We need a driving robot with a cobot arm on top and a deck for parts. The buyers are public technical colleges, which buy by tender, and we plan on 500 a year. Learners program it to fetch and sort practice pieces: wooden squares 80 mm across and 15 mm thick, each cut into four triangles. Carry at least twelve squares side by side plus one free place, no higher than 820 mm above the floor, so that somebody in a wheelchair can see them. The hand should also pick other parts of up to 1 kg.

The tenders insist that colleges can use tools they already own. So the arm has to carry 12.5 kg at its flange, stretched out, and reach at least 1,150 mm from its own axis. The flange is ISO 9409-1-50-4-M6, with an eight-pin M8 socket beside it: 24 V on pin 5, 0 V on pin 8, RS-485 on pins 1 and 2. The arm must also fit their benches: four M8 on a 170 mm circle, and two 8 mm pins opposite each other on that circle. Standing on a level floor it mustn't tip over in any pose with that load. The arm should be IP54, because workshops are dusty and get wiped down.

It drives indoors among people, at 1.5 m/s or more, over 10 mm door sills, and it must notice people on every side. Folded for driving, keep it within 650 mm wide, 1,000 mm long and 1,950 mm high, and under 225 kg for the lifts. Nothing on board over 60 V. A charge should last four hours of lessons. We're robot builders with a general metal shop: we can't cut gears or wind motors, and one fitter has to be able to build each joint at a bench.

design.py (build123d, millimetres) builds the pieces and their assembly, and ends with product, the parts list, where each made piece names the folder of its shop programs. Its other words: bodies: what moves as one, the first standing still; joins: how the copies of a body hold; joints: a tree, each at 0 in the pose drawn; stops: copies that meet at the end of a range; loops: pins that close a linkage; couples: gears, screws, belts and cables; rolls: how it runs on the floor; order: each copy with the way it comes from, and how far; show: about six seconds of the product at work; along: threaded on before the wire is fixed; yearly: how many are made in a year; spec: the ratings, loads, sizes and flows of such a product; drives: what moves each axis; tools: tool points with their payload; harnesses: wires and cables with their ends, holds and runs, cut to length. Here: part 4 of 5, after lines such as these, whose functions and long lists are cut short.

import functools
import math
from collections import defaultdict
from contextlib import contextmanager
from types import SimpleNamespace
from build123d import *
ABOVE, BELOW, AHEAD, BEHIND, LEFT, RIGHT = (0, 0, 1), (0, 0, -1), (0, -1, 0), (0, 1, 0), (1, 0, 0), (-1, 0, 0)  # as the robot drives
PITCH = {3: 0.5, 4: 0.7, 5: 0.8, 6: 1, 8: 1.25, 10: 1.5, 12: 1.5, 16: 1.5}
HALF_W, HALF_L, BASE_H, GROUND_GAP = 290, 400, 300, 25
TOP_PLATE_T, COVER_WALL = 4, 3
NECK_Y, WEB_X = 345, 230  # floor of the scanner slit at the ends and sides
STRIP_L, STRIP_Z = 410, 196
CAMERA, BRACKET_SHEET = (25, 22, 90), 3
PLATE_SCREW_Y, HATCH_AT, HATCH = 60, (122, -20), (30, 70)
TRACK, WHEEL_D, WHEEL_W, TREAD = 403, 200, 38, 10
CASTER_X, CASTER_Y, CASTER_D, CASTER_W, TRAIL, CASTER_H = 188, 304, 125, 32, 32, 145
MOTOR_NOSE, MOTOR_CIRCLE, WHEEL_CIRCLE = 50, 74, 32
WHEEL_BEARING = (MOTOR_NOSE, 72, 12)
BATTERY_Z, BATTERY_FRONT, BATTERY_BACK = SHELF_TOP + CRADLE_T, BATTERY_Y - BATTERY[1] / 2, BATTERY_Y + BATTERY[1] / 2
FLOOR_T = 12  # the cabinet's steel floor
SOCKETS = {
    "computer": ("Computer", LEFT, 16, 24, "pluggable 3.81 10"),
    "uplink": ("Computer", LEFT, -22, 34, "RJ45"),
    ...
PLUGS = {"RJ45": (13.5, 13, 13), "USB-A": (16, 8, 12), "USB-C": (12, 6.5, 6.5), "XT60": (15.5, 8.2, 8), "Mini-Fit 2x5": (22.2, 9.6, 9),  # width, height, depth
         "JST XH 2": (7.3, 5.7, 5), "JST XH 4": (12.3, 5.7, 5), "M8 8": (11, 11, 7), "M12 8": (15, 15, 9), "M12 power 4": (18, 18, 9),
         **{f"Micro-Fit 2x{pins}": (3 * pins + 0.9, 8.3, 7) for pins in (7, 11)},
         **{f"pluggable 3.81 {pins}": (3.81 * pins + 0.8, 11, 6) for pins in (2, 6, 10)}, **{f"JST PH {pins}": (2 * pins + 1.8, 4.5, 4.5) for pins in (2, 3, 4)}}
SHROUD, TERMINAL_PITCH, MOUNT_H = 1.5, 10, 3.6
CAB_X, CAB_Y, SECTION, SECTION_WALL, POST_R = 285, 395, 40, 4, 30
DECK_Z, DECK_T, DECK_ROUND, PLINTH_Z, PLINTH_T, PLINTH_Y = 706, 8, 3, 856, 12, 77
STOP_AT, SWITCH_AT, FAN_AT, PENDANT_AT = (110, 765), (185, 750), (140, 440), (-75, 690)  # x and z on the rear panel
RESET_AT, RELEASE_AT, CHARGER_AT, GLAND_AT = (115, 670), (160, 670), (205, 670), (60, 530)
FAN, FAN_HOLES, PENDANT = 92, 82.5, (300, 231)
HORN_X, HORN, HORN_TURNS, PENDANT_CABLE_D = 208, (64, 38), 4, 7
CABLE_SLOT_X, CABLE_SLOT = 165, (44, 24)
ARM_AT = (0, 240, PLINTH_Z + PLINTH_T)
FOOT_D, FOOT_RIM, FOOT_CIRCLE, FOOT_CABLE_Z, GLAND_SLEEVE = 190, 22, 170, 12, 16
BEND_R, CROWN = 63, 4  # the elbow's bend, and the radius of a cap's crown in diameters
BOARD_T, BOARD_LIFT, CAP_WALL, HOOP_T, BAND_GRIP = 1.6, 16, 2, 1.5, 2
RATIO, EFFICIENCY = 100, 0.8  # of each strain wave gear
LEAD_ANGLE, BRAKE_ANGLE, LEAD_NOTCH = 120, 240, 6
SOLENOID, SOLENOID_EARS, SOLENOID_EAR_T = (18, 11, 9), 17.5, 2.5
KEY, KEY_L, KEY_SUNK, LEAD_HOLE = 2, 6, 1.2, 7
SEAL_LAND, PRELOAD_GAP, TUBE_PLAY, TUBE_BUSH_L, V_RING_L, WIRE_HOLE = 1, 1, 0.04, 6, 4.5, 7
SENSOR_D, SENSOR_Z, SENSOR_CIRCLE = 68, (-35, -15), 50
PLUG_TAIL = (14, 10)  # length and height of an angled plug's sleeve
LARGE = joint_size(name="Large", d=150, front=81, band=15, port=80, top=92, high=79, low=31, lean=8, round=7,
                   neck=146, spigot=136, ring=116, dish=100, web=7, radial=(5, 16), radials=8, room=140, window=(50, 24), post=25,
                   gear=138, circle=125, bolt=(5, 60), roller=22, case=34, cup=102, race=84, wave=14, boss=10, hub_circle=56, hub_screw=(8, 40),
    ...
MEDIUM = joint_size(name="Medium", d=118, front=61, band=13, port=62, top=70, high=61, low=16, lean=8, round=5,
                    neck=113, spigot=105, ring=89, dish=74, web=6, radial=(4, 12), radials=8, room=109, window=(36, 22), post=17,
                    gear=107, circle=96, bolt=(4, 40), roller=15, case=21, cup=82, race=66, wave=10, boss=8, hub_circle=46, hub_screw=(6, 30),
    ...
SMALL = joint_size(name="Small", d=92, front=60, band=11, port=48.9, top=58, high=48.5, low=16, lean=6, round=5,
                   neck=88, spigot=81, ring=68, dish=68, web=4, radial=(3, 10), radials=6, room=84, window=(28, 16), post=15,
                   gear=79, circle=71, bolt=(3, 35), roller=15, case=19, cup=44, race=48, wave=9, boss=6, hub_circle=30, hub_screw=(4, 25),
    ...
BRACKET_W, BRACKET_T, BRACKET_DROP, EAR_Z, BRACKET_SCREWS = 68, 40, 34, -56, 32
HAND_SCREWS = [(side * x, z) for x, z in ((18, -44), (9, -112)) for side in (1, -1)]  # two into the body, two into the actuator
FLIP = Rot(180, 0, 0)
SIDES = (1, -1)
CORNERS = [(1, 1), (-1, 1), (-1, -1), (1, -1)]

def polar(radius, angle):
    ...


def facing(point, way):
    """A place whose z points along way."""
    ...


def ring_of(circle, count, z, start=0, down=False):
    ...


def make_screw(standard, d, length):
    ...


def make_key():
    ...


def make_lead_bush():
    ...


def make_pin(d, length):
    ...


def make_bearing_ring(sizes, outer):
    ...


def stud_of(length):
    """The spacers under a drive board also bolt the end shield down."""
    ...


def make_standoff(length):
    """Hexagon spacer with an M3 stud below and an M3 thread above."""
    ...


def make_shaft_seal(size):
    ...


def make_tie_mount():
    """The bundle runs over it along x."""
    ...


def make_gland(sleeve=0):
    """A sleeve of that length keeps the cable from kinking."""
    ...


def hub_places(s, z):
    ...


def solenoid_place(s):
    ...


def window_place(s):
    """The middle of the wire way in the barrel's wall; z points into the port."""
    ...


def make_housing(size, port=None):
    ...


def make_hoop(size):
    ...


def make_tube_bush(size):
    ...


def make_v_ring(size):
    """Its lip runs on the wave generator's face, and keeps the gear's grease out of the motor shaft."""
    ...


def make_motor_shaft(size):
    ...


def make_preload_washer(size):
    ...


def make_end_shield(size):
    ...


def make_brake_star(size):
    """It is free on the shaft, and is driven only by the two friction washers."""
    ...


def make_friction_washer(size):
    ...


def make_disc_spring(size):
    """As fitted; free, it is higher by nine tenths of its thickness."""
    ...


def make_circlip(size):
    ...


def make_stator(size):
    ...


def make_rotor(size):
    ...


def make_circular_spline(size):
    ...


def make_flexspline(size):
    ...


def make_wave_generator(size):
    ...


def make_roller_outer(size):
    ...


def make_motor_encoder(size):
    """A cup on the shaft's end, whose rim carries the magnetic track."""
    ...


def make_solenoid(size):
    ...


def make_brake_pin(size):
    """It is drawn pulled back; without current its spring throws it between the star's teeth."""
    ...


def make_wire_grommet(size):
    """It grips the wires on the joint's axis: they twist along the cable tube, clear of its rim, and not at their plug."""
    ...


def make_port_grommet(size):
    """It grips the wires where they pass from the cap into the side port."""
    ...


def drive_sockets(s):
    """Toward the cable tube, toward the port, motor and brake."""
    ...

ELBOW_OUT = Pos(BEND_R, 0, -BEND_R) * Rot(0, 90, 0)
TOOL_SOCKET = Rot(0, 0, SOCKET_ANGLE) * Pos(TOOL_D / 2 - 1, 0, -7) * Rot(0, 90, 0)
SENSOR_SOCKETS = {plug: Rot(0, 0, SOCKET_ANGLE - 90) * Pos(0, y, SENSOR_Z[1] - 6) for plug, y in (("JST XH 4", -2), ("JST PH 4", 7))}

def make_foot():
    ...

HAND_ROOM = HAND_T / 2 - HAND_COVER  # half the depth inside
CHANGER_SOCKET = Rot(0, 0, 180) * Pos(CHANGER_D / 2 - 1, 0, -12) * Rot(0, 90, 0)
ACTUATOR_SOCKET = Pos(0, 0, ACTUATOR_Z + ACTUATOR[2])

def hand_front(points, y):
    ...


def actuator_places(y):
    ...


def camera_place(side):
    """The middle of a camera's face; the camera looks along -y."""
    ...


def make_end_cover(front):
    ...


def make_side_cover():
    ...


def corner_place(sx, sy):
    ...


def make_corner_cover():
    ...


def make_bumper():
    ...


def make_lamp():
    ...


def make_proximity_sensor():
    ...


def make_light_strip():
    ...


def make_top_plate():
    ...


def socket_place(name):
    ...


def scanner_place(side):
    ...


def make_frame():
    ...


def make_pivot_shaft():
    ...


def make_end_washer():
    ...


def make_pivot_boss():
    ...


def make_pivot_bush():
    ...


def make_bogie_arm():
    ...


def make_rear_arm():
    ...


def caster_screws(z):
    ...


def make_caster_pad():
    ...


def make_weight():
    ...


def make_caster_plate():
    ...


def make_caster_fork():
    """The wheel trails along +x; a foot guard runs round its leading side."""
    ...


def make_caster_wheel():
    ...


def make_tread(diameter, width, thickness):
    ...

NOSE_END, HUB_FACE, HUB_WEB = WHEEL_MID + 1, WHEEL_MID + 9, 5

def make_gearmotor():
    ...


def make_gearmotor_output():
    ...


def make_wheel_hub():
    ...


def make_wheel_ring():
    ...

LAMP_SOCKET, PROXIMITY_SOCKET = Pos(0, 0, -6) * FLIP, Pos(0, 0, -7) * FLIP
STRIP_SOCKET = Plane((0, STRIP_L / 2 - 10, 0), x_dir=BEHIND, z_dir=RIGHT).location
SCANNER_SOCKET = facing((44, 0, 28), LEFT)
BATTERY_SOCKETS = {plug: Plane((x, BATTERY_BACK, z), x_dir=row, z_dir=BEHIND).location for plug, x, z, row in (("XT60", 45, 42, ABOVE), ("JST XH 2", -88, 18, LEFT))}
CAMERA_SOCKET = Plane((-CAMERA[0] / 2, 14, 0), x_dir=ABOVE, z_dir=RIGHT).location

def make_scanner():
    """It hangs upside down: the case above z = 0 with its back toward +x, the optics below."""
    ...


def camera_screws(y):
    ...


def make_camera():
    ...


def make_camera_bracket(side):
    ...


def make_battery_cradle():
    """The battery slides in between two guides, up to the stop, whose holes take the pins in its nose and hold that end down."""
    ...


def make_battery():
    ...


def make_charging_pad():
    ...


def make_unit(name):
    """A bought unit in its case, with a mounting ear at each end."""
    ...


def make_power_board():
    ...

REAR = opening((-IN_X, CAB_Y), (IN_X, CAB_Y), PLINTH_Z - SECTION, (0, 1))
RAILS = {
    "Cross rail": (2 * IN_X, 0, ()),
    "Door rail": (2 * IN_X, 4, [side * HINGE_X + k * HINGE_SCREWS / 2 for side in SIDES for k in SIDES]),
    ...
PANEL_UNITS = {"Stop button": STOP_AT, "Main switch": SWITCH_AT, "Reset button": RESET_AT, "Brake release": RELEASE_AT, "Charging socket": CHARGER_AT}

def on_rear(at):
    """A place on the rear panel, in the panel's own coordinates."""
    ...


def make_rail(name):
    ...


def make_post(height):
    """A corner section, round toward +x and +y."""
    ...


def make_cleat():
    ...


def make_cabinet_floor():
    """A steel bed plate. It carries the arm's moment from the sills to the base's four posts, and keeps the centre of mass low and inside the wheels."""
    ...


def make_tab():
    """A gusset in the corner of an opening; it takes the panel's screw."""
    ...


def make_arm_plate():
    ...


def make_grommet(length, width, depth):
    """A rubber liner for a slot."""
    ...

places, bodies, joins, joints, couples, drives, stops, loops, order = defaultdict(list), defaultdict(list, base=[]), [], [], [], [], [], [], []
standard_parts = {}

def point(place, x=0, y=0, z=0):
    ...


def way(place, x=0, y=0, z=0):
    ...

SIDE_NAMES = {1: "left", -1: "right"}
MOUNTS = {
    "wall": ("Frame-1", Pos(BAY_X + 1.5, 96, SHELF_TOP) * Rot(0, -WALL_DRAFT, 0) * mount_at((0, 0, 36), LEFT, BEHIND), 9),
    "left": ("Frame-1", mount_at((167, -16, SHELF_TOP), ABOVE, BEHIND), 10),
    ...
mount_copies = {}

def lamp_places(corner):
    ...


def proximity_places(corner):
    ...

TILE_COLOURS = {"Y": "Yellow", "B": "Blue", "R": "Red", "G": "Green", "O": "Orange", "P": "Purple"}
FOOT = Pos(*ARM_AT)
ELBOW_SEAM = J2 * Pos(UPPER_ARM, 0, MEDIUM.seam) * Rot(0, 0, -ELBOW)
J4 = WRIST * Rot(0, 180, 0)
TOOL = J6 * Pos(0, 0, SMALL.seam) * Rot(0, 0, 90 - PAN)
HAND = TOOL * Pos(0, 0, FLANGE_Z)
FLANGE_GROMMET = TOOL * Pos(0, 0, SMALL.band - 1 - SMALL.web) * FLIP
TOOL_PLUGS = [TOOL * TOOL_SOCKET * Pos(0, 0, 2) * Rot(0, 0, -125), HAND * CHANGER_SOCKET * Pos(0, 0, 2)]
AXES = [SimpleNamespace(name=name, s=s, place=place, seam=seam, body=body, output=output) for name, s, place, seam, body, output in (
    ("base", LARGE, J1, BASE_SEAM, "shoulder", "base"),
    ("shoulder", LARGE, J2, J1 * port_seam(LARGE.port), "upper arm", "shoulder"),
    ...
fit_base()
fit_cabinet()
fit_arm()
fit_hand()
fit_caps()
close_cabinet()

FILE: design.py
# ---------------------------------------------------------------- wiring
# Rails
#   48 V, 27 A    battery, 30 A fuse, to power board J1; the charging contacts feed it through J2 and a 20 A fuse
#   48 V, 22 A    J4, 25 A fuse, two-pole contactor, motor controller, which draws no more; from there each gearmotor's phases
#   48 V, 0.7 A   J5, 1.5 A fuse, past the contactor to the motor controller's logic: the encoders and the brake release work in a stop too
#   48 V, 13 A    J3, 15 A fuse, terminal rail, main switch, converter, control box; 3 A while the base drives. The charging socket feeds in here
#   48 V, 7 A     control box, 9 A breaker, arm cable, and from drive board to drive board up to the force sensor, with the RS-485 pair beside it.
#                 Each board fuses the wires that leave it: 8 A at base and shoulder, 3 A at the elbow, 2.5 A at the wrists
#   24 V, 4 A     the power board's converter: computer, safety controller with both scanners, router (J5); lamps and strips, 1 A fuse (J6, J7)
#   3.3 V, 0.5 A  the power board's second converter: its controller and the eight proximity sensors (J6, J7)
#   5 V, 1 A      computer to both cameras, by USB
#   24 V, 1 A     control box to fan and pendant; force sensor to the gripper, by the tool cable
# The heavy leads are AWG12 silicone wire, good for 38 A; each fuse is rated below the thinnest wire behind it.
# The arm's rail carries 13 A for the second of speeding up, and its motors 17, 12 and 4 A by size. No voltage on board is over 60 V.
# Each drive board feeds its motor (J3) and brake solenoid (J4), and carries the read head for both encoder rings.
# The main switch's third pole works the battery's own switch, so it turns the whole robot on and off.
# Both stop buttons go to the control box on two channels. It brakes the arm with its motors, cuts its 48 V, and tells the safety controller.
# That stops the wheels on two channels: the contactor, whose mirror contact it reads back, and the motor controller's torque-off inputs.
# It reads both wheels' encoder tracks to size the scanner fields, halts the arm for a person in them (GUARD), and restarts only by the reset button.
# Against tipping, the base drives only while the arm is folded over the deck (STOWED), and the control box keeps the tool under 1 m/s.
FREE_LENGTHS = {  # of each harness's spans, in turn
    "Battery lead": [145, 145, 210], "Charging lead": [215, 95, 160, 90], "Contactor lead": [85], "Drive feed": [150, 145, 135], "Cabinet feed": [315],
    "Converter input": [145], "Converter output": [155], "Left wheel motor": [255, 145], "Right wheel motor": [230, 140],
    "Base loom": [70, 90, 105, 130, 135, 95, 135, 135, 100, 135, 120, 120, 95, 75, 85, 130, 150, 180, 95, 90, 105, 90, 245, 145, 120, 240, 100, 130, 95,
                  140, 110, 95, 95, 130, 110, 140, 95, 130, 95, 140, 110, 95, 95, 130, 110, 140, 95, 140, 75, 140, 75],
    "Router cable": [165], "Left camera cable": [215], "Right camera cable": [215],
    "Main switch loop": [95, 135, 175, 225, 135, 125, 290, 280, 190, 140, 110], "Panel loom": [110, 195, 150], "Pendant cable": [4400, 250, 245],
    "Base motor leads": [90], "Base brake leads": [60], "Shoulder motor leads": [90], "Shoulder brake leads": [60], "Elbow motor leads": [75],
    "Elbow brake leads": [50], "Wrist 1 motor leads": [65], "Wrist 1 brake leads": [45], "Wrist 2 motor leads": [65], "Wrist 2 brake leads": [45],
    "Wrist 3 motor leads": [65], "Wrist 3 brake leads": [45], "Arm cable": [175, 42, 275, 47], "Link to shoulder": [55, 200, 47],
    "Link to elbow": [55, 540, 49], "Link to wrist 1": [45, 710, 40], "Link to wrist 2": [36, 140, 40], "Link to wrist 3": [36, 130, 40],
    "Link to sensor": [36, 100, 25], "Tool socket leads": [39], "Gripper leads": [75], "Tool cable": [440],
}
PANEL_PAIRS = {"switch": "ON_A red, ON_B black", "reset": "RESET_A blue, RESET_B white", "release": "FREE_A yellow, FREE_B brown"}
MOTOR_CONTACTS = {"Large": {"amps": 16}, "Medium": {"amps": 12.5, "mm2": 1.5}, "Small": {}}  # MSTB 2.5 HC, Micro-Fit+ and XH
harnesses = []


def harness(name, after, ends, runs, wires=(), cables=(), **holds):
    """A run is its cover, then ends, holds and the points between them."""
    lengths, laid = iter(FREE_LENGTHS.get(name, ())), []
    for cover, *stations in runs:
        via = []
        for station in stations[:-1]:
            via += [station, next(lengths, 0)] if isinstance(station, str) else [list(station)]
        laid.append({"via": via + stations[-1:], **({"cover": cover} if cover else {})})
        for tie in (station for station in stations if isinstance(station, str) and station in MOUNTS):
            _, place, bundle = MOUNTS[tie]
            holds[tie] = {"tie": mount_copies[tie], "at": point(place, z=MOUNT_H + bundle / 2), "along": way(place, 1), **({"after": "Terminal rail-1"} if tie == "box" else {})}
    harnesses.append({"name": name, "after": after, "ends": ends, "holds": holds, "runs": laid, "wires": list(wires), "cables": list(cables)})


def end_on(copy, by, place, **words):
    return {"on": copy, "by": by, "at": point(place, z=SHROUD if by in PLUGS else 0), "out": way(place, z=1), "row": way(place, 1), **words}


def plugged(*names, **words):
    """The ends at sockets of bought units."""
    ends = {}
    for name in names:
        unit, *_, plug = SOCKETS[name]
        ends[name] = end_on(f"{unit}-1", plug, socket_place(name), **words) if plug in PLUGS else end_on(f"{unit}-1", "ferrule", socket_place(name), pitch=TERMINAL_PITCH)
    return ends


def on_board(ref, board="Power board-1", **words):
    return {"board": board, "ref": ref, **words}


def on_battery(plug):
    """Both sockets lie beside the handle, and are unplugged before the battery is drawn out."""
    return end_on("Battery-1", plug, Pos(0, 0, BATTERY_Z) * BATTERY_SOCKETS[plug])


def wires(a, b, size, cores, amps, a_pins=None, b_pins=None):
    """Wires of one size from end a to end b; cores gives each one's net and colour. Pins count from 1 unless they are listed."""
    cores = [core.split() for core in cores.split(",")]
    count = range(1, len(cores) + 1)
    return [[net, f"{a}.{i}", f"{b}.{j}", f"{size} {colour}", amps] for (net, colour), i, j in zip(cores, a_pins or count, b_pins or count)]


def cable(kind, d, a, b, cores="", amps=0.1, on_pins=None):
    cores = [core.split() for core in cores.split(",") if core]
    on_pins = [str(pin) for pin in on_pins or range(1, len(cores) + 1)]
    pins = {"cores": [[net, on_pins[k], on_pins[k], colour, amps if k < 2 else 0.05] for k, (net, colour) in enumerate(cores)]} if cores else {"amps": amps}
    return {"kind": kind, "d": d, "from": a, "to": b, **pins}


def power_pair(name, after, ends, way_between, size, net, amps):
    a, b = ends
    harness(name, after, ends, [(None, a, *way_between, b)], wires(a, b, f"{size} silicone", f"GND black, {net} red", amps))


def light_nets(side):
    """The pins of a lights socket, unit by unit: rear corner, front corner, strip."""
    corners = [[("LIGHTS", f"LAMP_{side}{k}")] * 2 + [("+3V3", "GND", f"NEAR_{side}{2 * k - j}") for j in (1, 0)] for k in (1, 2)]
    return [*corners[0], *corners[1], ("LIGHTS", f"STRIP_{side}")]


def wire_power():
    board, rail, keyed = "Power board-1", "Terminal rail-1", {"keyed": "by its number of poles, and by which half has the pins"}
    power_pair("Battery lead", "Battery-1", {"board": on_board("J1", **keyed), "battery": on_battery("XT60")},
               [(170, 42, 288), (140, 42, 280), (130, 70, 272), "battery wall", (116, 180, 262), "battery shelf", (118, 300, 262), (104, 330, 270), (75, 366, 272)], "AWG12", "+48V", 27)
    power_pair("Charging lead", board, {"board": on_board("J2", **keyed), **plugged("charge")},
               [(186, 36, 289), (155, 8, 286), (130, -45, 286), (132, -85, 272), "bay top", "bay", (122, -108, 70), "floor", (24, -140, 42)], "AWG12", "CHARGE", 20)
    power_pair("Contactor lead", board, {"board": on_board("J4", **keyed), **plugged("line")}, [(222, 34, 288), (210, 16, 268)], "AWG12", "DRIVE", 22)
    power_pair("Drive feed", board, plugged("load", "drive power"),
               [(146, -32, 258), (130, -26, 225), (108, -14, 198), "left rib", "right rib", (-108, -14, 198), (-124, -28, 228), (-140, -34, 253)], "AWG12", "DRIVE", 22)
    power_pair("Cabinet feed", board, {"board": on_board("J3", **keyed), "rail in": {**plugged("rail in")["rail in"], "after": rail}},
               [(203, 32, 289), (172, 2, 280), (140, -12, 274), (123, -22, 300), (124, -50, 345), (135, -112, 342)], "AWG14", "TOP", 13)
    power_pair("Converter input", rail, plugged("rail out", "input"), [], "AWG14", "TOP_ON", 13)
    power_pair("Converter output", rail, plugged("output", "box power"), [(52, -45, 340), (55, 20, 370)], "AWG14", "ARM_48V", 13)
    for side, name in SIDE_NAMES.items():
        motor, socket = "Gearmotor-1" if side > 0 else "Gearmotor-2", f"{name} motor"
        lead = end_on(motor, "lead", Plane((side * 22, 35, WHEEL_D / 2), x_dir=LEFT, z_dir=BEHIND).location, pitch=1.5)
        climb = [(10, 85, 170), (-15, 25, 208)] if side > 0 else [(-30, 85, 155), (-52, 25, 183)]
        rise = [(-108, 11, 212), (-128, 6, 245)] if side > 0 else [(-118, 16, 190), (-126, 30, 238)]
        harness(f"{name.title()} wheel motor", board, {"motor": lead, **plugged(socket, keyed="by label")},
                [("braid", "motor", (side * 22, 70, 100), (side * 22, 100, 125), *climb, f"{name} wheel", *rise, socket)],
                wires("motor", socket, "AWG16 silicone", "U brown, V black, W grey", 8)
                + wires("motor", socket, "AWG26", "BRAKE_48V red, BRAKE_0V blue, ENCODER_5V orange, ENCODER_0V black, TRACK_A white, TRACK_B green", 0.3, range(4, 10), range(4, 10)))


def wire_base():
    """One loom runs from the power board round the front of the battery to the far side, with a branch to each corner and unit."""
    lights = {"keyed": "by colour", "fitted_in_place": True}
    ends = {"control": on_board("J5"), "L": on_board("J6", **lights), "R": on_board("J7", **lights), **plugged("fields", keyed="by coding pegs"),
            **plugged("computer", "uplink", "stops", "coil", "drive bus", "router power"), **plugged("box network", "box safety", after="Terminal rail-1"),
            **plugged("rail base", after="Terminal rail-1", keyed="by coding pegs"), "battery": on_battery("JST XH 2")}
    runs = [(None, "control", (176, 128, 278), (162, 118, 270), "wall"), (None, "R", (180, 146, 274), (161, 128, 266), "wall"), (None, "L", (178, 160, 272), (158, 140, 262), "wall"),
            ("braid", "wall", (166, 62, 258), (167, 25, 241), "left", (167, -60, 237), "left front", (158, -196, 237), "left cross", "middle",
             "right cross", (-159, -196, 237), "right front", (-168, -60, 235), "right", "right rear", "corner 2"),
            ("braid", "L", (186, 176, 272), (173, 192, 248), "corner 1"), ("braid", "left front", "corner 4"), ("braid", "right front", "corner 3"),
            (None, "left front", (164, -195, 252), (180, -216, 264), (198, -210, 264), "fields"),
            (None, "left front", (160, -205, 246), (130, -242, 252), "computer"), (None, "left front", (160, -215, 256), (146, -272, 262), "uplink"),
            (None, "left", (170, -48, 250), (182, -60, 262), "stops", (204, -64, 264), (232, -60, 262), (240, -44, 260), "coil"),
            (None, "right front", (-166, -195, 243), (-177, -211, 244), "router power"), (None, "right front", (-168, -112, 243), (-190, -95, 252), "drive bus"),
            ("braid", "left", (162, 8, 246), (142, 14, 258), (124, 6, 285), (123, 8, 320), (136, 58, 365), "box"),
            (None, "box", (132, 45, 450), (121, 26, 485), "box network"), (None, "box", (152, 55, 445), (174, 44, 480), "box safety"),
            ("braid", "box", (150, 55, 436), (178, 10, 410), (195, -60, 350), "rail base"), (None, "wing 2", (-118, 330, 242), (-100, 346, 248), "battery")]
    leads = [*wires("control", "computer", "AWG20", "+24V red, GND black", 1.5, (1, 6)), *wires("control", "fields", "AWG20", "+24V red, GND black", 0.7, (2, 7)),
             *wires("control", "router power", "AWG20", "+24V red, GND black", 0.2, (3, 8)), *wires("control", "computer", "AWG26", "BUS_A white, BUS_B green", 0.05, (5, 10), (3, 4)),
             *wires("control", "drive bus", "AWG24", "STANDBY red, GND black", 0.7, (4, 9), (13, 14)),
             *wires("drive bus", "computer", "AWG26", "CAN_H yellow, CAN_L green", 0.05, None, (5, 6)), *wires("stops", "coil", "AWG24", "COIL_24V red, COIL_0V blue, MIRROR_A white, MIRROR_B brown", 0.15),
             *wires("box safety", "stops", "AWG26", "STOP_1A yellow, STOP_1B orange, STOP_2A violet, STOP_2B grey, GUARD_1 white, GUARD_2 brown, STOWED_1 green, STOWED_2 pink, LINK_0V blue",
                    0.05, None, range(5, 14)),
             *wires("drive bus", "stops", "AWG26", "TORQUE_OFF_1 orange, TORQUE_OFF_2 violet, LEFT_A white, LEFT_B brown, RIGHT_A grey, RIGHT_B pink, SAFE_0V blue", 0.05, range(3, 10), range(14, 21)),
             *wires("rail base", "battery", "AWG26", PANEL_PAIRS["switch"], 0.05), *wires("rail base", "stops", "AWG26", PANEL_PAIRS["reset"], 0.05, (3, 4), (21, 22)),
             *wires("rail base", "drive bus", "AWG26", PANEL_PAIRS["release"], 0.05, (5, 6), (10, 11))]
    units = {}
    for k, (sx, sy) in enumerate(CORNERS, 1):
        corner, units[sx, sy] = corner_place(sx, sy), []
        for piece, spots, plug, socket in (("Signal lamp", lamp_places(corner), "JST PH 2", LAMP_SOCKET), ("Proximity sensor", proximity_places(corner), "JST PH 3", PROXIMITY_SOCKET)):
            for j, spot in enumerate(spots):
                copy, lead = f"{piece}-{2 * k - 1 + j}", spot * socket
                ends[copy] = end_on(copy, plug, lead, keyed="by its branch's length")
                x, y, z = point(lead, z=25)
                runs.append((None, f"corner {k}", (sx * 185, sy * 243, (z + 234) / 2), (x, y, z), copy) if abs(x) > WEB_X else (None, f"wing {k}", (x, y, z), copy))
                units[sx, sy].append(copy)
        runs.append((None, f"corner {k}", (sx * 149, sy * 255, 234), f"wing {k}"))
    for side, letter, number, (near, far) in ((1, "L", 1, (1, 4)), (-1, "R", 2, (3, 2))):
        turn, strip, scanner = Rot(0, 0, 90 - 90 * side), f"Light strip-{number}", f"Laser scanner-{number}"
        ends[strip] = end_on(strip, "JST PH 2", turn * Pos(WEB_X, 0, STRIP_Z) * STRIP_SOCKET, keyed="by its branch's length", after=scanner)
        ends[scanner] = end_on(scanner, "M8 8", scanner_place(side) * SCANNER_SOCKET, after=scanner)
        runs += [(None, strip, *(point(turn, *p) for p in ((216, 202, 197), (222, 216, 210), (222, 217, 232), (205, 232, 238), (180, 234, 236))), f"corner {near}"),
                 (None, scanner, point(turn, 158, -260, 252), point(turn, 166, -238, 240), f"corner {far}")]
        leads += wires(scanner, "fields", "AWG26", f"SCAN{number}_24V brown, SCAN{number}_0V blue, FIELD{number}_A black, FIELD{number}_B grey", 0.2, None, range(4 * number - 1, 11))
        leads += wires(scanner, "computer", "AWG26", f"SCAN{number}_A white, SCAN{number}_B green", 0.05, (5, 6), range(5 + 2 * number, 11))
        pin = 1
        for copy, nets in zip(units[side, 1] + units[side, -1] + [strip], light_nets(letter)):
            leads += wires(letter, copy, "AWG26", ",".join(f"{net} {colour}" for net, colour in zip(nets, ("red", "black", "white"))), 0.2 if copy is strip else 0.05, range(pin, 23))
            pin += len(nets)
    harness("Base loom", "Battery-1", ends, runs, leads, [cable("Cat6", 4, "uplink", "box network")])
    harness("Router cable", "Laser scanner-2", plugged("network", "router"), [(None, "network", (-165, -272, 274), (-208, -245, 268), "router")], cables=[cable("Cat6", 4, "network", "router")])
    for number, (side, name) in enumerate(SIDE_NAMES.items(), 1):
        ends = {"camera": end_on(f"Depth camera-{number}", "USB-C", camera_place(side) * CAMERA_SOCKET), **plugged(f"{name} usb", exit=list(BELOW), keyed="either socket will do")}
        harness(f"{name.title()} camera cable", "Computer-1", ends, [(None, "camera", (side * 18, -308, 121), (side * 14, -275, 128), (side * 28, -205, 185), f"{name} usb")],
                cables=[cable("USB cable", 3.5, "camera", f"{name} usb", amps=0.4)])


def wire_cabinet():
    def behind_panel(at, depth):
        return REAR.place * on_rear(at) * Pos(0, 0, -depth) * FLIP

    def terminals(name, count, depth):
        back = behind_panel(PANEL_UNITS[name], depth)
        return end_on(f"{name}-1", "ferrule", back, pins={str(k): point(back * p) for k, p in enumerate(ring_of(12, count, 0, 45), 1)})

    ends = {**plugged("rail loop", "rail charge"), **plugged("rail panel", keyed="by coding pegs"), "switch": terminals("Main switch", 6, 42),
            "reset": terminals("Reset button", 2, 20), "release": terminals("Brake release", 2, 20), "charger": terminals("Charging socket", 2, 20)}
    runs = [(None, "rail loop", (246, -130, 354), "sill"), (None, "rail panel", (256, -165, 356), "sill"), (None, "rail charge", (262, -190, 354), (264, -140, 350), "sill"),
            ("braid", "sill", (245, 50, 365), "low post", (238, 122, 500), "mid post", "high post"), ("braid", "high post", (240, 160, 745), (200, 280, 750), "switch")]
    runs += [("braid", "high post", (258, 150, 730), (272, 290, 735), (274, 335, 735), "rear post")]
    runs += [("braid", "rear post", (232, 349, 728), (x + 22, 350, 716 - 12 * k), end) for k, (end, (x, _)) in enumerate((("reset", RESET_AT), ("release", RELEASE_AT), ("charger", CHARGER_AT)))]
    harness("Main switch loop", "@rear panel", ends, runs,
            [*wires("rail loop", "switch", "AWG14 silicone", "GND black, TOP red, GND_ON blue, TOP_ON brown", 12.5),
             *wires("rail charge", "charger", "AWG14 silicone", "INLET_0V black, INLET_48V red", 6), *wires("rail panel", "switch", "AWG22", PANEL_PAIRS["switch"], 0.05, None, (5, 6)),
             *wires("rail panel", "reset", "AWG22", PANEL_PAIRS["reset"], 0.05, (3, 4)), *wires("rail panel", "release", "AWG22", PANEL_PAIRS["release"], 0.05, (5, 6))])
    fan = end_on("Fan-1", "lead", behind_panel(FAN_AT, 14) * Pos(30, -FAN / 2) * Rot(90, 0, 0), pitch=1.5)
    harness("Panel loom", "@rear panel", {**plugged("box panel"), "button": terminals("Stop button", 4, 42), "fan": fan},
            [(None, "box panel", (70, 298, 752), (104, 322, 765), "button"), (None, "box panel", (58, 315, 742), (60, 372, 700), "panel", (85, 384, 550), "fan")],
            wires("box panel", "button", "AWG22", "BUTTON_1A yellow, BUTTON_1B orange, BUTTON_2A violet, BUTTON_2B grey", 0.05) + wires("box panel", "fan", "AWG24", "FAN_24V red, FAN_0V black", 0.1, (5, 6)))
    x, gland, radius = PENDANT_AT[0], REAR.place * on_rear(GLAND_AT), (HORN[0] + PENDANT_CABLE_D) / 2 + 2
    coil = []
    for k in range(2 * HORN_TURNS):  # half turns, from the horns' rims in toward the panel
        side, y = -SIDES[k % 2], CAB_Y + HORN[1] - 7.5 - k * (PENDANT_CABLE_D + 0.5) / 2
        coil += [(side * (HORN_X + u), y, FAN_AT[1] + side * v) for u, v in (polar(radius, a) for a in range(-90, 91, 30))]
    pendant = end_on("Teach pendant-1", "lead", REAR.place * on_rear(PENDANT_AT) * Pos(0, -PENDANT[1] / 2, 26) * Rot(90, 0, 0))
    harness("Pendant cable", "Teach pendant-1", {"pendant": pendant, **plugged("box pendant", fitted_in_place=True)},
            [(None, "pendant", (x - 25, CAB_Y + 30, 500), *coil, (135, CAB_Y + 14, 490), point(gland, -40, -18, 46), "gland",
              point(gland, 35, 15, -40), (x + 20, 378, 590), "relief", (x, 362, 750), (x, 312, 800), "box pendant")],
            cables=[cable("8x0.14 robot cable", PENDANT_CABLE_D, "pendant", "box pendant", "PENDANT_24V red, PENDANT_0V blue, DATA_A white, DATA_B green, HAND_1A yellow, HAND_1B brown, HAND_2A pink, HAND_2B grey", 0.5)],
            gland=gripped("Cable gland-1", gland * Pos(0, 0, 12)))


def plug_top(s):
    return s.board_z + BOARD_T + (10 if s is SMALL else 16)


def through_tube(axis, hold):
    """From a drive board's socket over to the grommet on the axis, and down the cable tube to the output flange."""
    s, at = axis.s, axis.place
    return [point(at, drive_sockets(s)["J1"][0] / 2, 0, plug_top(s) + 7), hold, point(at), point(at, z=-s.front)]


def through_port(axis, hold):
    """From a drive board's socket over the board's flat, and through the grommet into the side port."""
    s, at = axis.s, axis.place
    return [point(at, drive_sockets(s)["J2"][0] + 8, 0, plug_top(s) + 6), hold, point(at, s.d / 2 + 4, 0, s.window[0] / 2)]


def gripped(grommet, place):
    return {"by": grommet, "at": point(place), "along": way(place, z=1)}


def grommet_hold(axis, route):
    if route is through_port:
        return gripped(axis.port_grommet, axis.place * window_place(axis.s))
    return gripped(axis.wire_grommet, axis.place * Pos(0, 0, axis.s.board_z + BOARD_T - 1))


def wire_arm():
    for axis in AXES:
        s, at, title, after = axis.s, axis.place, axis.name.capitalize(), f"@{axis.name} board"
        leads, (x, y) = at * Rot(0, 0, LEAD_ANGLE), drive_sockets(s)["J3"]
        notch, contacts = polar(s.board_r - 3, LEAD_ANGLE), MOTOR_CONTACTS[s.name]
        harness(f"{title} motor leads", after, {"motor": end_on(axis.stator, "lead", leads * Pos(s.lead_r, 0, s.shield_z - 2) * Rot(0, 0, 90), pitch=2), "board": on_board("J3", axis.board, fitted_in_place=True, **contacts)},
                [(None, "motor", point(leads, s.lead_r + 1, 0, s.deck_z), point(at, *notch, s.board_z + 1), point(at, (x + notch[0]) / 2, (y + notch[1]) / 2, plug_top(s) + (16 if s is LARGE else 8)), "board")],
                wires("motor", "board", f"{s.wire} PTFE", "PHASE_U brown, PHASE_V black, PHASE_W grey", s.amps))
        tail, (x, y) = at * solenoid_place(s) * Plane((SOLENOID[0] / 2, 0, 4), x_dir=BEHIND, z_dir=LEFT).location, drive_sockets(s)["J4"]
        notch = polar(s.board_r - 1, BRAKE_ANGLE)
        harness(f"{title} brake leads", after, {"brake": end_on(axis.solenoid, "lead", tail, pitch=1), "board": on_board("J4", axis.board)},
                [(None, "brake", point(at, *notch, s.board_z + 1), point(at, (x + notch[0]) / 2, (y + notch[1]) / 2, s.board_z + 17), "board")],
                wires("brake", "board", "AWG26 PTFE", "+48V red, BRAKE blue", 0.05))
    base, shoulder, elbow, wrist1, wrist2, wrist3 = AXES
    sockets, keyed = {through_tube: "J1", through_port: "J2"}, {"keyed": "by its lead's length from the grommet"}

    def power_and_bus(a, b, power, bus, amps, plus="ONWARD>+48V"):
        return wires(a, b, f"{power} PTFE flex", f"{plus} red, GND black", amps) + wires(a, b, f"{bus} PTFE flex", "BUS_A white, BUS_B green", 0.05, (3, 4), (3, 4))

    gland = FOOT * facing((FOOT_D / 2, 0, FOOT_CABLE_Z), LEFT)
    jacket = {"by": "strip", "at": point(gland, z=-30), "along": list(RIGHT)}
    harness("Arm cable", "@base joint", {**plugged("box arm"), "jacket": jacket, "joint": on_board("J1", base.board, fitted_in_place=True, **keyed)},
            [(None, "box arm", (CABLE_SLOT_X + 4, ARM_AT[1], PLINTH_Z), "gland", "jacket"), ("twisted", "jacket", point(FOOT, 10, 0, 30), *through_tube(base, "grommet")[::-1], "joint")],
            power_and_bus("jacket", "joint", "AWG18", "AWG22", 7, "+48V"), [cable("4x1.0 robot cable", 7, "box arm", "jacket", "+48V red, GND black, BUS_A white, BUS_B green", 7)],
            gland={"by": "Arm cable gland-1", "at": point(gland, z=12), "along": list(RIGHT)}, grommet=grommet_hold(base, through_tube))
    bend = [point(ELBOW_SEAM), point(ELBOW_SEAM, 0.3 * BEND_R, 0, -0.7 * BEND_R), point(ELBOW_SEAM * ELBOW_OUT), point(J4, SMALL.d)]
    for a, leave, b, enter, power, bus, amps in ((base, through_port, shoulder, through_tube, "AWG18", "AWG22", 6), (shoulder, through_port, elbow, through_port, "AWG18", "AWG22", 4),
                                                 (elbow, through_tube, wrist1, through_port, "AWG22", "AWG22", 2.5), (wrist1, through_tube, wrist2, through_port, "AWG22", "AWG26", 2),
                                                 (wrist2, through_tube, wrist3, through_port, "AWG22", "AWG26", 1.5)):
        ends = {"near": on_board(sockets[leave], a.board, fitted_in_place=True, **keyed), "far": on_board(sockets[enter], b.board, fitted_in_place=True, **keyed)}
        harness(f"Link to {b.name}", f"@{b.name} joint", ends, [("twisted", "near", *leave(a, "out"), *(bend if a is elbow else []), *enter(b, "into")[::-1], "far")],
                power_and_bus("near", "far", power, bus, amps), out=grommet_hold(a, leave), into=grommet_hold(b, enter))
    supply, outlet = (end_on("Force torque sensor-1", plug, TOOL * place) for plug, place in SENSOR_SOCKETS.items())
    harness("Link to sensor", "Force torque sensor-1", {"near": on_board("J1", wrist3.board, fitted_in_place=True, after="@tool flange", **keyed), "far": supply},
            [("twisted", "near", *through_tube(wrist3, "out")[:-1], "into", "far")], power_and_bus("near", "far", "AWG26", "AWG26", 0.5),
            out=grommet_hold(wrist3, through_tube), into=gripped(wrist3.flange_grommet, FLANGE_GROMMET * Pos(0, 0, -1)))
    cores, pins = "TOOL_24V grey, TOOL_0V red, TOOL_A white, TOOL_B brown", (5, 8, 1, 2)
    backs = [place * Pos(0, 0, -5) * FLIP for place in (TOOL * TOOL_SOCKET, HAND * CHANGER_SOCKET)]
    harness("Tool socket leads", "Tool socket-1", {"socket": end_on("Tool socket-1", "lead", backs[0], pitch=1), "sensor": {**outlet, "fitted_in_place": True}},
            [(None, "socket", point(backs[0], z=22), "sensor")], wires("socket", "sensor", "AWG26 PTFE", cores, 0.7, pins))
    actuator = end_on("Grip actuator-1", "JST PH 4", HAND * ACTUATOR_SOCKET, fitted_in_place=True)
    harness("Gripper leads", "@gripper", {"socket": end_on("Tool socket-2", "lead", backs[1], pitch=1), "actuator": actuator},
            [(None, "socket", point(backs[1], z=20), point(HAND, z=-BRACKET_DROP), "actuator")], wires("socket", "actuator", "AWG26 PTFE", cores, 0.7, pins))
    ends = {name: {"on": f"Tool socket-{k}", "drawn": f"Tool plug-{k}", "by": "M8 8", "at": point(plug, 0, *PLUG_TAIL), "out": way(plug, y=1), "keyed": "both ends are alike"}
            for k, (name, plug) in enumerate(zip(("wrist", "hand"), TOOL_PLUGS), 1)}
    wound = [point(TOOL, *polar(radius, angle), z) for radius, angle, z in (  # its spare length lies round the changer
        (58, 25, -36), (52, -15, -45), (46, -60, -47), (45, -105, -47), (46, -150, -47), (46, -195, -47), (44, -240, -49), (43, -285, -52), (43, -330, -55), (43, -375, -57), (43, -420, -58), (45, -465, -58))]
    harness("Tool cable", "Tool plug-2", ends, [(None, "wrist", *wound, "hand")], cables=[cable("4x0.25 robot cable", 4.6, "wrist", "hand", cores, 0.7, pins)])


wire_power()
wire_base()
wire_cabinet()
wire_arm()

# ---------------------------------------------------------------- materials, finishes and bought units
AL, SHEET_AL, PROFILE_AL, CAST_AL, STEEL = "aluminium 6061-T6", "aluminium 5052-H32", "aluminium 6063-T6", "aluminium A356", "mild steel S235"
COVER_GREY, FRAME_GREY, PANEL_GREY, JOINT_GREY, CAP_BLUE = "#5b5e5f plastic", "#5a5f60 paint", "#b5b3ac paint", "#524f4b paint", "#7ba4bb plastic"
PLAY_COLOURS = {"Yellow": "#e3bd1e", "Blue": "#24469c", "Red": "#cf3028", "Green": "#4a9a30", "Orange": "#ee7440", "Purple": "#7a3f96", "Black": "#1d1d1f"}


def made(name, material, finish, folder=None):
    return {name: {"folder": folder or name.lower().replace(" ", "_"), "material": material, "finish": finish}}


def bought(name, what, finish, grams, threads=(), **words):
    return {name: {"bought": what, "finish": finish, "grams": grams, **({"threads": list(threads)} if threads else {}), **words}}


def tapped(spots, d, depth, male=False, pitch=None):
    return [{"male": male, "d": d, "pitch": pitch or PITCH[d], "from": point(p), "to": point(p, z=-depth)} for p in spots]


def joint_pieces(s):
    size, grams = s.name, s.grams
    motor = f"frameless servo motor {s.stator[0]} x {s.stator[2]}, 48 V {s.amps} A, {s.amps * s.kt:.2f} Nm continuous, {s.kt} Nm/A rms"
    gear = f"strain wave gear set, short cup, size {s.grade[0]}, {RATIO}:1, {s.grade[1]} Nm average, {s.grade[2]} Nm peak"
    roller = f"crossed roller bearing {s.hub} x {s.gear} x {s.roller}, sealed, with bolt holes to order"
    return {
        **made(f"{size} housing", CAST_AL, JOINT_GREY), **made(f"{size} cap", "PC-ABS", CAP_BLUE), **made(f"{size} gasket", "foam", "black rubber"),  # closed-cell EPDM
        **made(f"{size} band", "rubber NBR", "black rubber"), **made(f"{size} hoop", "acetal (POM)", "black plastic"),
        **made(f"{size} output flange", AL if s is not SMALL else "steel C45", "aluminium" if s is not SMALL else "blackened steel"),
        **made(f"{size} cable tube", "stainless steel 304", "steel"), **made(f"{size} motor shaft", "steel C45", "steel"),
        **made(f"{size} end shield", AL, "aluminium"), **made(f"{size} drive board", "FR4", "green"),
        **bought(f"{size} disc spring", f"disc spring {s.clutch} x {s.tail} x {s.spring[0]}, {s.spring[2]} N at {s.spring[1]} high", "blackened steel",
                 round(0.0034 * s.clutch ** 2 * s.spring[0], 1), material="spring steel", flexible=True),
        **bought(f"{size} wire grommet", f"split strain relief grommet {WIRE_HOLE} x {s.bundle}", "black rubber", 0.3, material="rubber"),
        **bought(f"{size} port grommet", f"split strain relief grommet {s.window[1]} x {s.bundle}", "black rubber", round(0.004 * s.window[1] ** 2, 1), material="rubber"),
        **bought(f"{size} stator", motor, "copper", grams["stator"]),
        **bought(f"{size} rotor", motor, "nickel", grams["rotor"]),
        **bought(f"{size} circular spline", gear, "steel", grams["case"]), **bought(f"{size} wave generator", gear, "steel", grams["wave"]),
        **bought(f"{size} flexspline", gear, "steel", grams["cup"], tapped(hub_places(s, s.case_z), s.hub_screw[0], s.boss)),
        **bought(f"{size} output bearing outer ring", roller, "steel", grams["outer"]), **bought(f"{size} output bearing inner ring", roller, "steel", grams["inner"]),
    }


CASTER = "swivel caster 125 with foot guard, 150 kg"
GEARMOTOR = "brushless motor 48 V 400 W with 16:1 planetary gear, 1.1 Nm brake and encoder"
BRAKE, SMALL_BRAKE = (f"pull solenoid 48 V 2 W with sprung, hardened catch pin {s.catch}" for s in (LARGE, SMALL))
CHARGE_BLOCK = "charging contact block 48 V 20 A with blocking diode"
DOOR_HINGE = "concealed torque hinge 2.5 Nm, weld-on"
GRIP_DRIVE = "lead screw servo actuator 24 V 15 W, 500 N, 14 stroke, self-locking"
pieces = {
    **made("Frame", CAST_AL, "aluminium"), **made("Top plate", SHEET_AL, "#3a3836 paint"),
    **made("Front cover", "ABS", COVER_GREY), **made("Rear cover", "ABS", COVER_GREY),
    **made("Side cover", "ABS", COVER_GREY), **made("Corner cover", "ABS", COVER_GREY), **made("Corner bumper", "rubber EPDM", "black rubber"),
    **made("Pivot shaft", "steel C45", "zinc steel"), **made("End washer", STEEL, "zinc steel"), **made("Pivot boss", STEEL, "black paint"),
    **made("Bogie arm", STEEL, "black paint"), **made("Rear arm", STEEL, "black paint"), **made("Caster pad", STEEL, "black paint"),
    **made("Traction weight", STEEL, "black paint"), **made("Wheel hub", AL, "aluminium"), **made("Wheel tyre", "rubber NR", "#3c3c3c rubber"),
    **made("Wheel ring", STEEL, "zinc steel"), **made("Power board", "FR4", "green"), **made("Battery cradle", SHEET_AL, "aluminium"),
    **made("Left camera bracket", SHEET_AL, "black paint"), **made("Right camera bracket", SHEET_AL, "black paint"),
    **bought("Pivot bush", "flanged plain bush 25 x 28 x 16", "bronze", 22, material="phosphor bronze"),
    **bought("Gearmotor", GEARMOTOR, "black paint", 4700, tapped(ring_of(MOTOR_CIRCLE, 4, 0, 45), 6, 12)),
    **bought("Gearmotor output", GEARMOTOR, "steel", 270, tapped(ring_of(WHEEL_CIRCLE, 6, HUB_FACE), 5, 7.8)),
    **bought("Wheel bearing inner ring", "ball bearing 6910-2RS, 50 x 72 x 12", "steel", 50), **bought("Wheel bearing outer ring", "ball bearing 6910-2RS, 50 x 72 x 12", "steel", 80),
    **bought("Caster plate", CASTER, "blackened steel", 270, tapped(caster_screws(CASTER_H), 6, 6)), **bought("Caster fork", CASTER, "blackened steel", 560),
    **bought("Caster wheel", CASTER, "black plastic", 420), **bought("Caster tyre", CASTER, "#a9a7a0 plastic", 110),
    **bought("Battery", "lithium-ion battery 48 V 34 Ah with remote switch, protection circuit, thermistor and 30 A fuse", "black plastic", 14000),
    **bought("Laser scanner", "safety laser scanner 24 V 4 W, 275 degrees, stop field up to 3 m", "black plastic", 670),
    **bought("Depth camera", "stereo depth camera, USB 5 V 2 W", "black plastic", 72, tapped(camera_screws(CAMERA[1]), 3, 6)),
    **bought("Signal lamp", "LED signal lamp 24 V 1 W", "#ff5a50 plastic", 14), **bought("Light strip", "LED light strip 24 V 4 W", "#e0202c plastic", 28),
    **bought("Proximity sensor", "time-of-flight proximity sensor 3.3 V 0.1 W", "#2e2c2c plastic", 18),
    **bought("Computer", "fanless robot computer with inertial sensor 24 V 35 W", "black paint", 1100),
    **bought("Safety controller", "safety controller 24 V 5 W with speed monitor", "#e3c21e plastic", 350),
    **bought("Contactor", "safety contactor 48 V 50 A with mirror contact, coil 24 V 3 W", "grey plastic", 250),
    **bought("Motor controller", "two-channel brushless motor controller 48 V 2 x 30 A with inrush limiter, two-channel safe torque off, and an isolated standby input for its logic, brake and encoder outputs", "aluminium", 600),
    **bought("Wireless link", "wireless router 24 V 5 W", "white plastic", 150),
    **bought("Charging contacts", CHARGE_BLOCK, "black plastic", 220), **bought("Charging pad", CHARGE_BLOCK, "brass", 20),
    **{name: spec for rail in (*RAILS, "Front post", "Rear post") for name, spec in made(rail, PROFILE_AL, FRAME_GREY).items()},
    **made("Cabinet floor", STEEL, FRAME_GREY), **made("Floor cleat", PROFILE_AL, FRAME_GREY), **made("Cable horn", AL, "aluminium"),
    **made("Panel tab", SHEET_AL, FRAME_GREY), **made("Door", "steel DC01", FRAME_GREY),
    **made("Side panel", SHEET_AL, PANEL_GREY), **made("Plinth panel", SHEET_AL, PANEL_GREY), **made("Rear panel", "steel DC01", PANEL_GREY),
    **made("Plinth front", SHEET_AL, PANEL_GREY), **made("Deck", AL, "aluminium"), **made("Arm plate", AL, "aluminium"), **made("Pendant peg", AL, "aluminium"),
    **{f"{c} tray": made("Tray", "ABS", f"{PLAY_COLOURS[c]} plastic")["Tray"] for c in ("Blue", "Purple", "Black")},
    **{f"{c} tile": bought("Tile", "wooden puzzle tile", f"{PLAY_COLOURS[c]} paint", 15, prop=True)["Tile"] for c in TILE_COLOURS.values()},
    **bought("Control box", "arm control box 48 V 600 W with safety board, I/O, 9 A arm breaker and braking resistor", "#9a9c9e paint", 12000),
    **bought("Converter", "isolated DC converter 48 V to 48 V 1000 W", "aluminium", 2400),
    **bought("Terminal rail", "terminal blocks with 20 A fuse on a DIN rail", "grey plastic", 300),
    **bought("Stop button", "emergency stop button 22 mm, two break contacts 24 V", "#c8201c plastic", 70, tapped([Pos()], 22, 14, True, 1)),
    **bought("Main switch", "main switch 22 mm, three poles, 60 V 32 A", "#e3c21e plastic", 110, tapped([Pos()], 22, 14, True, 1)),
    **bought("Reset button", "push button 22 mm, one make contact 24 V", "#24469c plastic", 20, tapped([Pos()], 22, 14, True, 1)),
    **bought("Brake release", "turn switch 22 mm, one make contact 24 V", "black plastic", 25, tapped([Pos()], 22, 14, True, 1)),
    **bought("Charging socket", "touch-proof charging socket 22 mm, 60 V 16 A", "black plastic", 25, tapped([Pos()], 22, 14, True, 1)),
    **bought("Arm cable gland", "cable gland M12x1.5 with bend protector", "black plastic", 6, tapped([Pos()], 12, 8, True)),
    **bought("Gland nut", "lock nut M12x1.5", "black plastic", 1, tapped([Pos(0, 0, 5)], 12, 5)),
    **bought("Door hinge", DOOR_HINGE, "steel", 35, material=STEEL), **bought("Door hinge leaf", DOOR_HINGE, "steel", 25, material=STEEL),
    **bought("Panel nut", "panel nut M22x1", "black plastic", 3, tapped([Pos(0, 0, 5)], 22, 5, pitch=1)),
    **bought("Fan", "fan 92 x 25, 24 V 2 W", "black plastic", 90),
    **bought("Teach pendant", "teach pendant 24 V 12 W with touch screen and stop button", "#33383c plastic", 1800),
    **bought("Door magnet", "ferrite pot magnet 20 with M5 stud, 30 N", "nickel", 15, tapped([Pos()], 5, 6, True)),
    **bought("Hatch grommet", "slot grommet 70 x 30", "black rubber", 4, material="rubber"), **bought("Cable grommet", "slot grommet 44 x 24", "black rubber", 3, material="rubber"),
    **joint_pieces(LARGE), **joint_pieces(MEDIUM), **joint_pieces(SMALL),
    **made("Wrist housing", CAST_AL, JOINT_GREY), **made("Elbow bend", CAST_AL, JOINT_GREY),
    **{name: spec for piece in ("Foot", "Upper arm cone", "Upper arm tube", "Upper arm end", "Forearm cone", "Forearm tube", "Forearm end", "Tool housing", "Tool flange",
                                "Changer plate", "Hand bracket", "Hand body", "Hand cover", "Outer link", "Inner link", "Finger") for name, spec in made(piece, AL, "aluminium").items()},
    **made("Brake star", "steel C45", "blackened steel"), **made("Small brake star", "steel C45", "blackened steel"),
    **made("Friction washer", "phosphor bronze", "bronze"), **made("Small friction washer", "phosphor bronze", "bronze"),
    **bought("Circlip", "circlip DIN 471 24 x 1.2", "blackened steel", 1.8, material="spring steel", flexible=True),
    **bought("Small circlip", "circlip DIN 471 16 x 1", "blackened steel", 0.7, material="spring steel", flexible=True),
    **bought("Preload washer", "wave washer for a 37 bearing, 100 N", "blackened steel", 0.8, material="spring steel"),
    **bought("Small preload washer", "wave washer for a 26 bearing, 50 N", "blackened steel", 0.4, material="spring steel"),
    **bought("Tube bush", "PTFE-lined plain bush 18 x 20 x 6", "bronze", 3, material="phosphor bronze"),
    **bought("Small tube bush", "PTFE-lined plain bush 10 x 12 x 6", "bronze", 1.7, material="phosphor bronze"),
    **bought("V-ring", "V-ring seal for a shaft of 18", "black rubber", 0.9, material="rubber NBR"),
    **bought("Small V-ring", "V-ring seal for a shaft of 10", "black rubber", 0.6, material="rubber NBR"),
    **made("Crosshead", "brass C360", "brass"), **made("Link shield", "acetal (POM)", "black plastic"), **made("Finger tip", "rubber NBR", "black rubber"),
    **{f"{name} {ring} ring": {"bought": number} for name, number in (("Motor bearing", "BEARING 6805"), ("Small motor bearing", "BEARING 6803")) for ring in ("inner", "outer")},
    **bought("Shaft seal", "radial shaft seal 25 x 32 x 4", "black rubber", 3, material="rubber NBR"),
    **bought("Small shaft seal", "radial shaft seal 17 x 23 x 3", "black rubber", 1.5, material="rubber NBR"),
    "O-ring": {"bought": "ORING 27.5x1.5"}, "Small O-ring": {"bought": "ORING 17.5x1.5"}, "Cable gland": {"bought": "GLAND M12", "finish": "black plastic"},
    **bought("Motor encoder ring", "magnetic encoder ring 24 x 39", "steel", 20), **bought("Small motor encoder ring", "magnetic encoder ring 16 x 31", "steel", 15),
    **bought("Output encoder ring", "absolute magnetic encoder ring 17 x 30, 19 bit", "steel", 7), **bought("Small output encoder ring", "absolute magnetic encoder ring 9 x 22, 19 bit", "steel", 5),
    **bought("Encoder read head", "two-track magnetic encoder read head 3.3 V", "black plastic", 1),
    **bought("Brake solenoid", BRAKE, "zinc steel", 13), **bought("Brake pin", BRAKE, "steel", 2.6),
    **bought("Small brake solenoid", SMALL_BRAKE, "zinc steel", 14), **bought("Small brake pin", SMALL_BRAKE, "steel", 1.7),
    **bought("Key", f"parallel key DIN 6885 A {KEY} x {KEY} x {KEY_L}", "steel", 0.2, material="steel C45"), "Lock nut": {"bought": "ISO10511 M4"},
    **bought("Lead bush", f"sleeve grommet for a hole of {LEAD_HOLE}", "black rubber", 0.2, material="rubber"),
    **{name: spec for length in (BOARD_LIFT, SMALL.post, MEDIUM.post, LARGE.post) for name, spec in bought(
        f"Standoff M3x{length}", f"steel hexagon spacer M3 x {length}, stud {stud_of(length)}", "zinc steel", round(0.2 * length, 1),
        tapped([Pos(0, 0, length)], 3, 7) + tapped([Pos()], 3, stud_of(length), True)).items()},

    **bought("Force torque sensor", "six-axis force torque sensor with tool I/O board, 48 V 2 W", "aluminium", 190,
             tapped(ring_of(SENSOR_CIRCLE, 4, SENSOR_Z[1], 15) + ring_of(SENSOR_CIRCLE, 4, SENSOR_Z[0], 20, down=True), 4, 8)),
    **bought("Tool socket", "M8 panel socket, 8 pins, with leads", "nickel", 5, tapped([Pos()], 8, 5, True) + tapped([Pos(0, 0, 6)], 8, 4, True, 1)),
    **bought("Tool plug", "M8 angled plug, 8 pins", "black plastic", 6, tapped([Pos(0, 0, 4.5)], 8, 4.5, pitch=1)),
    **bought("Tie mount", "adhesive cable tie mount 19 x 19", "black plastic", 0.6, material="PA6"),
    **bought("Grip actuator", GRIP_DRIVE, "black paint", 130, tapped(actuator_places(HAND_ROOM), 3, 6) + tapped(hand_front(HAND_SCREWS[2:], -HAND_ROOM), 3, 8)),
    **bought("Grip actuator rod", GRIP_DRIVE, "steel", 10, tapped([Pos()], 4, 8, True)),
    **standard_parts,
}

if __name__ == "__main__":
    assembly = Compound(children=[
        *[place * make_frame() for place in places["Frame"]],  # Frame
        *[place * make_tie_mount() for place in places["Tie mount"]],  # Tie mount
        *[place * make_corner_cover() for place in places["Corner cover"]],  # Corner cover
        *[place * make_lamp() for place in places["Signal lamp"]],  # Signal lamp
        *[place * make_proximity_sensor() for place in places["Proximity sensor"]],  # Proximity sensor
        *[place * make_screw("ISO7380", 4, 10) for place in places["Button screw M4x10"]],  # Button screw M4x10
        *[place * make_pivot_shaft() for place in places["Pivot shaft"]],  # Pivot shaft
        *[place * make_screw("ISO4026", 5, 10) for place in places["Set screw M5x10"]],  # Set screw M5x10
        *[place * make_bogie_arm() for place in places["Bogie arm"]],  # Bogie arm
        *[place * make_pivot_boss() for place in places["Pivot boss"]],  # Pivot boss
        *[place * make_caster_pad() for place in places["Caster pad"]],  # Caster pad
        *[place * make_pivot_bush() for place in places["Pivot bush"]],  # Pivot bush
        *[place * make_gearmotor() for place in places["Gearmotor"]],  # Gearmotor
        *[place * make_gearmotor_output() for place in places["Gearmotor output"]],  # Gearmotor output
        *[place * make_screw("ISO4762", 6, 20) for place in places["Cap screw M6x20"]],  # Cap screw M6x20
        *[place * make_bearing_ring(WHEEL_BEARING, False) for place in places["Wheel bearing inner ring"]],  # Wheel bearing inner ring
        *[place * make_bearing_ring(WHEEL_BEARING, True) for place in places["Wheel bearing outer ring"]],  # Wheel bearing outer ring
        *[place * make_wheel_hub() for place in places["Wheel hub"]],  # Wheel hub
        *[place * make_tread(WHEEL_D, WHEEL_W, TREAD) for place in places["Wheel tyre"]],  # Wheel tyre
        *[place * make_wheel_ring() for place in places["Wheel ring"]],  # Wheel ring
        *[place * make_screw("ISO4762", 5, 14) for place in places["Cap screw M5x14"]],  # Cap screw M5x14
        *[place * make_weight() for place in places["Traction weight"]],  # Traction weight
        *[place * make_screw("ISO7380", 8, 60) for place in places["Button screw M8x60"]],  # Button screw M8x60
        *[place * make_caster_plate() for place in places["Caster plate"]],  # Caster plate
        *[place * make_caster_fork() for place in places["Caster fork"]],  # Caster fork
        *[place * make_caster_wheel() for place in places["Caster wheel"]],  # Caster wheel
        *[place * make_tread(CASTER_D, CASTER_W, 8) for place in places["Caster tyre"]],  # Caster tyre
        *[place * make_screw("ISO7380", 6, 16) for place in places["Button screw M6x16"]],  # Button screw M6x16
        *[place * make_end_washer() for place in places["End washer"]],  # End washer
        *[place * make_screw("ISO4762", 8, 16) for place in places["Cap screw M8x16"]],  # Cap screw M8x16
        *[place * make_rear_arm() for place in places["Rear arm"]],  # Rear arm
        *[place * make_screw("ISO4762", 8, 25) for place in places["Cap screw M8x25"]],  # Cap screw M8x25
        *[place * make_camera_bracket(1) for place in places["Left camera bracket"]],  # Left camera bracket
        *[place * make_camera_bracket(-1) for place in places["Right camera bracket"]],  # Right camera bracket
        *[place * make_camera() for place in places["Depth camera"]],  # Depth camera
        *[place * make_screw("ISO7380", 3, 8) for place in places["Button screw M3x8"]],  # Button screw M3x8
        *[place * make_screw("ISO4762", 5, 10) for place in places["Cap screw M5x10"]],  # Cap screw M5x10
        *[place * make_unit("Charging contacts") for place in places["Charging contacts"]],  # Charging contacts
        *[place * make_charging_pad() for place in places["Charging pad"]],  # Charging pad
        *[place * make_unit("Computer") for place in places["Computer"]],  # Computer
        *[place * make_unit("Safety controller") for place in places["Safety controller"]],  # Safety controller
        *[place * make_unit("Contactor") for place in places["Contactor"]],  # Contactor
        *[place * make_unit("Motor controller") for place in places["Motor controller"]],  # Motor controller
        *[place * make_unit("Wireless link") for place in places["Wireless link"]],  # Wireless link
        *[place * make_standoff(15) for place in places["Standoff M3x15"]],  # Standoff M3x15
        *[place * make_power_board() for place in places["Power board"]],  # Power board
        *[place * make_screw("ISO7380", 3, 6) for place in places["Button screw M3x6"]],  # Button screw M3x6
        *[place * make_battery() for place in places["Battery"]],  # Battery
        *[place * make_battery_cradle() for place in places["Battery cradle"]],  # Battery cradle
        *[place * make_screw("ISO4762", 5, 12) for place in places["Cap screw M5x12"]],  # Cap screw M5x12
        *[place * make_side_cover() for place in places["Side cover"]],  # Side cover
        *[place * make_light_strip() for place in places["Light strip"]],  # Light strip
        *[place * make_screw("ISO7380", 4, 12) for place in places["Button screw M4x12"]],  # Button screw M4x12
        *[place * make_end_cover(True) for place in places["Front cover"]],  # Front cover
        *[place * make_end_cover(False) for place in places["Rear cover"]],  # Rear cover
        *[place * make_scanner() for place in places["Laser scanner"]],  # Laser scanner
        *[place * make_top_plate() for place in places["Top plate"]],  # Top plate
        *[place * make_bumper() for place in places["Corner bumper"]],  # Corner bumper
        *[place * make_screw("ISO10642", 4, 12) for place in places["Countersunk screw M4x12"]],  # Countersunk screw M4x12
        *[place * make_cabinet_floor() for place in places["Cabinet floor"]],  # Cabinet floor
        *[place * make_rail("Sill rail") for place in places["Sill rail"]],  # Sill rail
        *[place * make_rail("Cross rail") for place in places["Cross rail"]],  # Cross rail
        *[place * make_rail("Door rail") for place in places["Door rail"]],  # Door rail
        *[place * make_cleat() for place in places["Floor cleat"]],  # Floor cleat
        *[place * make_screw("ISO4762", 6, 25) for place in places["Cap screw M6x25"]],  # Cap screw M6x25
        *[place * make_post(PLINTH_Z - BASE_H) for place in places["Rear post"]],  # Rear post
        *[place * make_post(DECK_Z - BASE_H) for place in places["Front post"]],  # Front post
        *[place * make_rail("Middle post") for place in places["Middle post"]],  # Middle post
        *[place * make_rail("Deck rail") for place in places["Deck rail"]],  # Deck rail
        *[place * make_rail("Plinth rail") for place in places["Plinth rail"]],  # Plinth rail
        *[place * make_tab() for place in places["Panel tab"]],  # Panel tab
        *[place * make_screw("ISO4762", 10, 35) for place in places["Cap screw M10x35"]],  # Cap screw M10x35
        *[place * make_grommet(HATCH[1], HATCH[0], FLOOR_T + TOP_PLATE_T) for place in places["Hatch grommet"]],  # Hatch grommet
        *[place * make_unit("Control box") for place in places["Control box"]],  # Control box
        *[place * make_unit("Converter") for place in places["Converter"]],  # Converter
        *[place * make_unit("Terminal rail") for place in places["Terminal rail"]],  # Terminal rail
        *[place * make_arm_plate() for place in places["Arm plate"]],  # Arm plate
        *[place * make_screw("ISO10642", 6, 20) for place in places["Countersunk screw M6x20"]],  # Countersunk screw M6x20
        *[place * make_grommet(*CABLE_SLOT, PLINTH_T) for place in places["Cable grommet"]],  # Cable grommet
        *[place * make_pin(8, 20) for place in places["Dowel 8x20"]],  # Dowel 8x20
        *[place * make_foot() for place in places["Foot"]],  # Foot
        *[place * make_gland() for place in places["Cable gland"]],  # Cable gland
        *[place * make_gland(GLAND_SLEEVE) for place in places["Arm cable gland"]],  # Arm cable gland
        *[place * make_screw("ISO4762", 8, 30) for place in places["Cap screw M8x30"]],  # Cap screw M8x30
        *[place * make_hoop("Large") for place in places["Large hoop"]],  # Large hoop
        *[place * make_housing("Large") for place in places["Large housing"]],  # Large housing
        *[place * make_stator("Large") for place in places["Large stator"]],  # Large stator
        *[place * make_shaft_seal("Large") for place in places["Shaft seal"]],  # Shaft seal
        *[place * make_motor_shaft("Large") for place in places["Large motor shaft"]],  # Large motor shaft
        *[place * make_rotor("Large") for place in places["Large rotor"]],  # Large rotor
        *[place * make_bearing_ring(LARGE.bearing, False) for place in places["Motor bearing inner ring"]],  # Motor bearing inner ring
        *[place * make_bearing_ring(LARGE.bearing, True) for place in places["Motor bearing outer ring"]],  # Motor bearing outer ring
        *[place * make_end_shield("Large") for place in places["Large end shield"]],  # Large end shield
        *[place * make_lead_bush() for place in places["Lead bush"]],  # Lead bush
        *[place * make_standoff(16) for place in places["Standoff M3x16"]],  # Standoff M3x16
        *[place * make_brake_star("Large") for place in places["Brake star"]],  # Brake star
        *[place * make_friction_washer("Large") for place in places["Friction washer"]],  # Friction washer
        *[place * make_circlip("Large") for place in places["Circlip"]],  # Circlip
        *[place * make_preload_washer("Large") for place in places["Preload washer"]],  # Preload washer
        *[place * make_tube_bush("Large") for place in places["Tube bush"]],  # Tube bush
        *[place * make_v_ring("Large") for place in places["V-ring"]],  # V-ring
        *[place * make_disc_spring("Large") for place in places["Large disc spring"]],  # Large disc spring
        *[place * make_wire_grommet("Large") for place in places["Large wire grommet"]],  # Large wire grommet
        *[place * make_port_grommet("Large") for place in places["Large port grommet"]],  # Large port grommet
        *[place * make_motor_encoder("Large") for place in places["Motor encoder ring"]],  # Motor encoder ring
        *[place * make_solenoid("Large") for place in places["Brake solenoid"]],  # Brake solenoid
        *[place * make_brake_pin("Large") for place in places["Brake pin"]],  # Brake pin
        *[place * make_screw("ISO4762", 3, 8) for place in places["Cap screw M3x8"]],  # Cap screw M3x8
        *[place * make_key() for place in places["Key"]],  # Key
        *[place * make_circular_spline("Large") for place in places["Large circular spline"]],  # Large circular spline
        *[place * make_flexspline("Large") for place in places["Large flexspline"]],  # Large flexspline
        *[place * make_wave_generator("Large") for place in places["Large wave generator"]],  # Large wave generator
        *[place * make_roller_outer("Large") for place in places["Large output bearing outer ring"]],  # Large output bearing outer ring
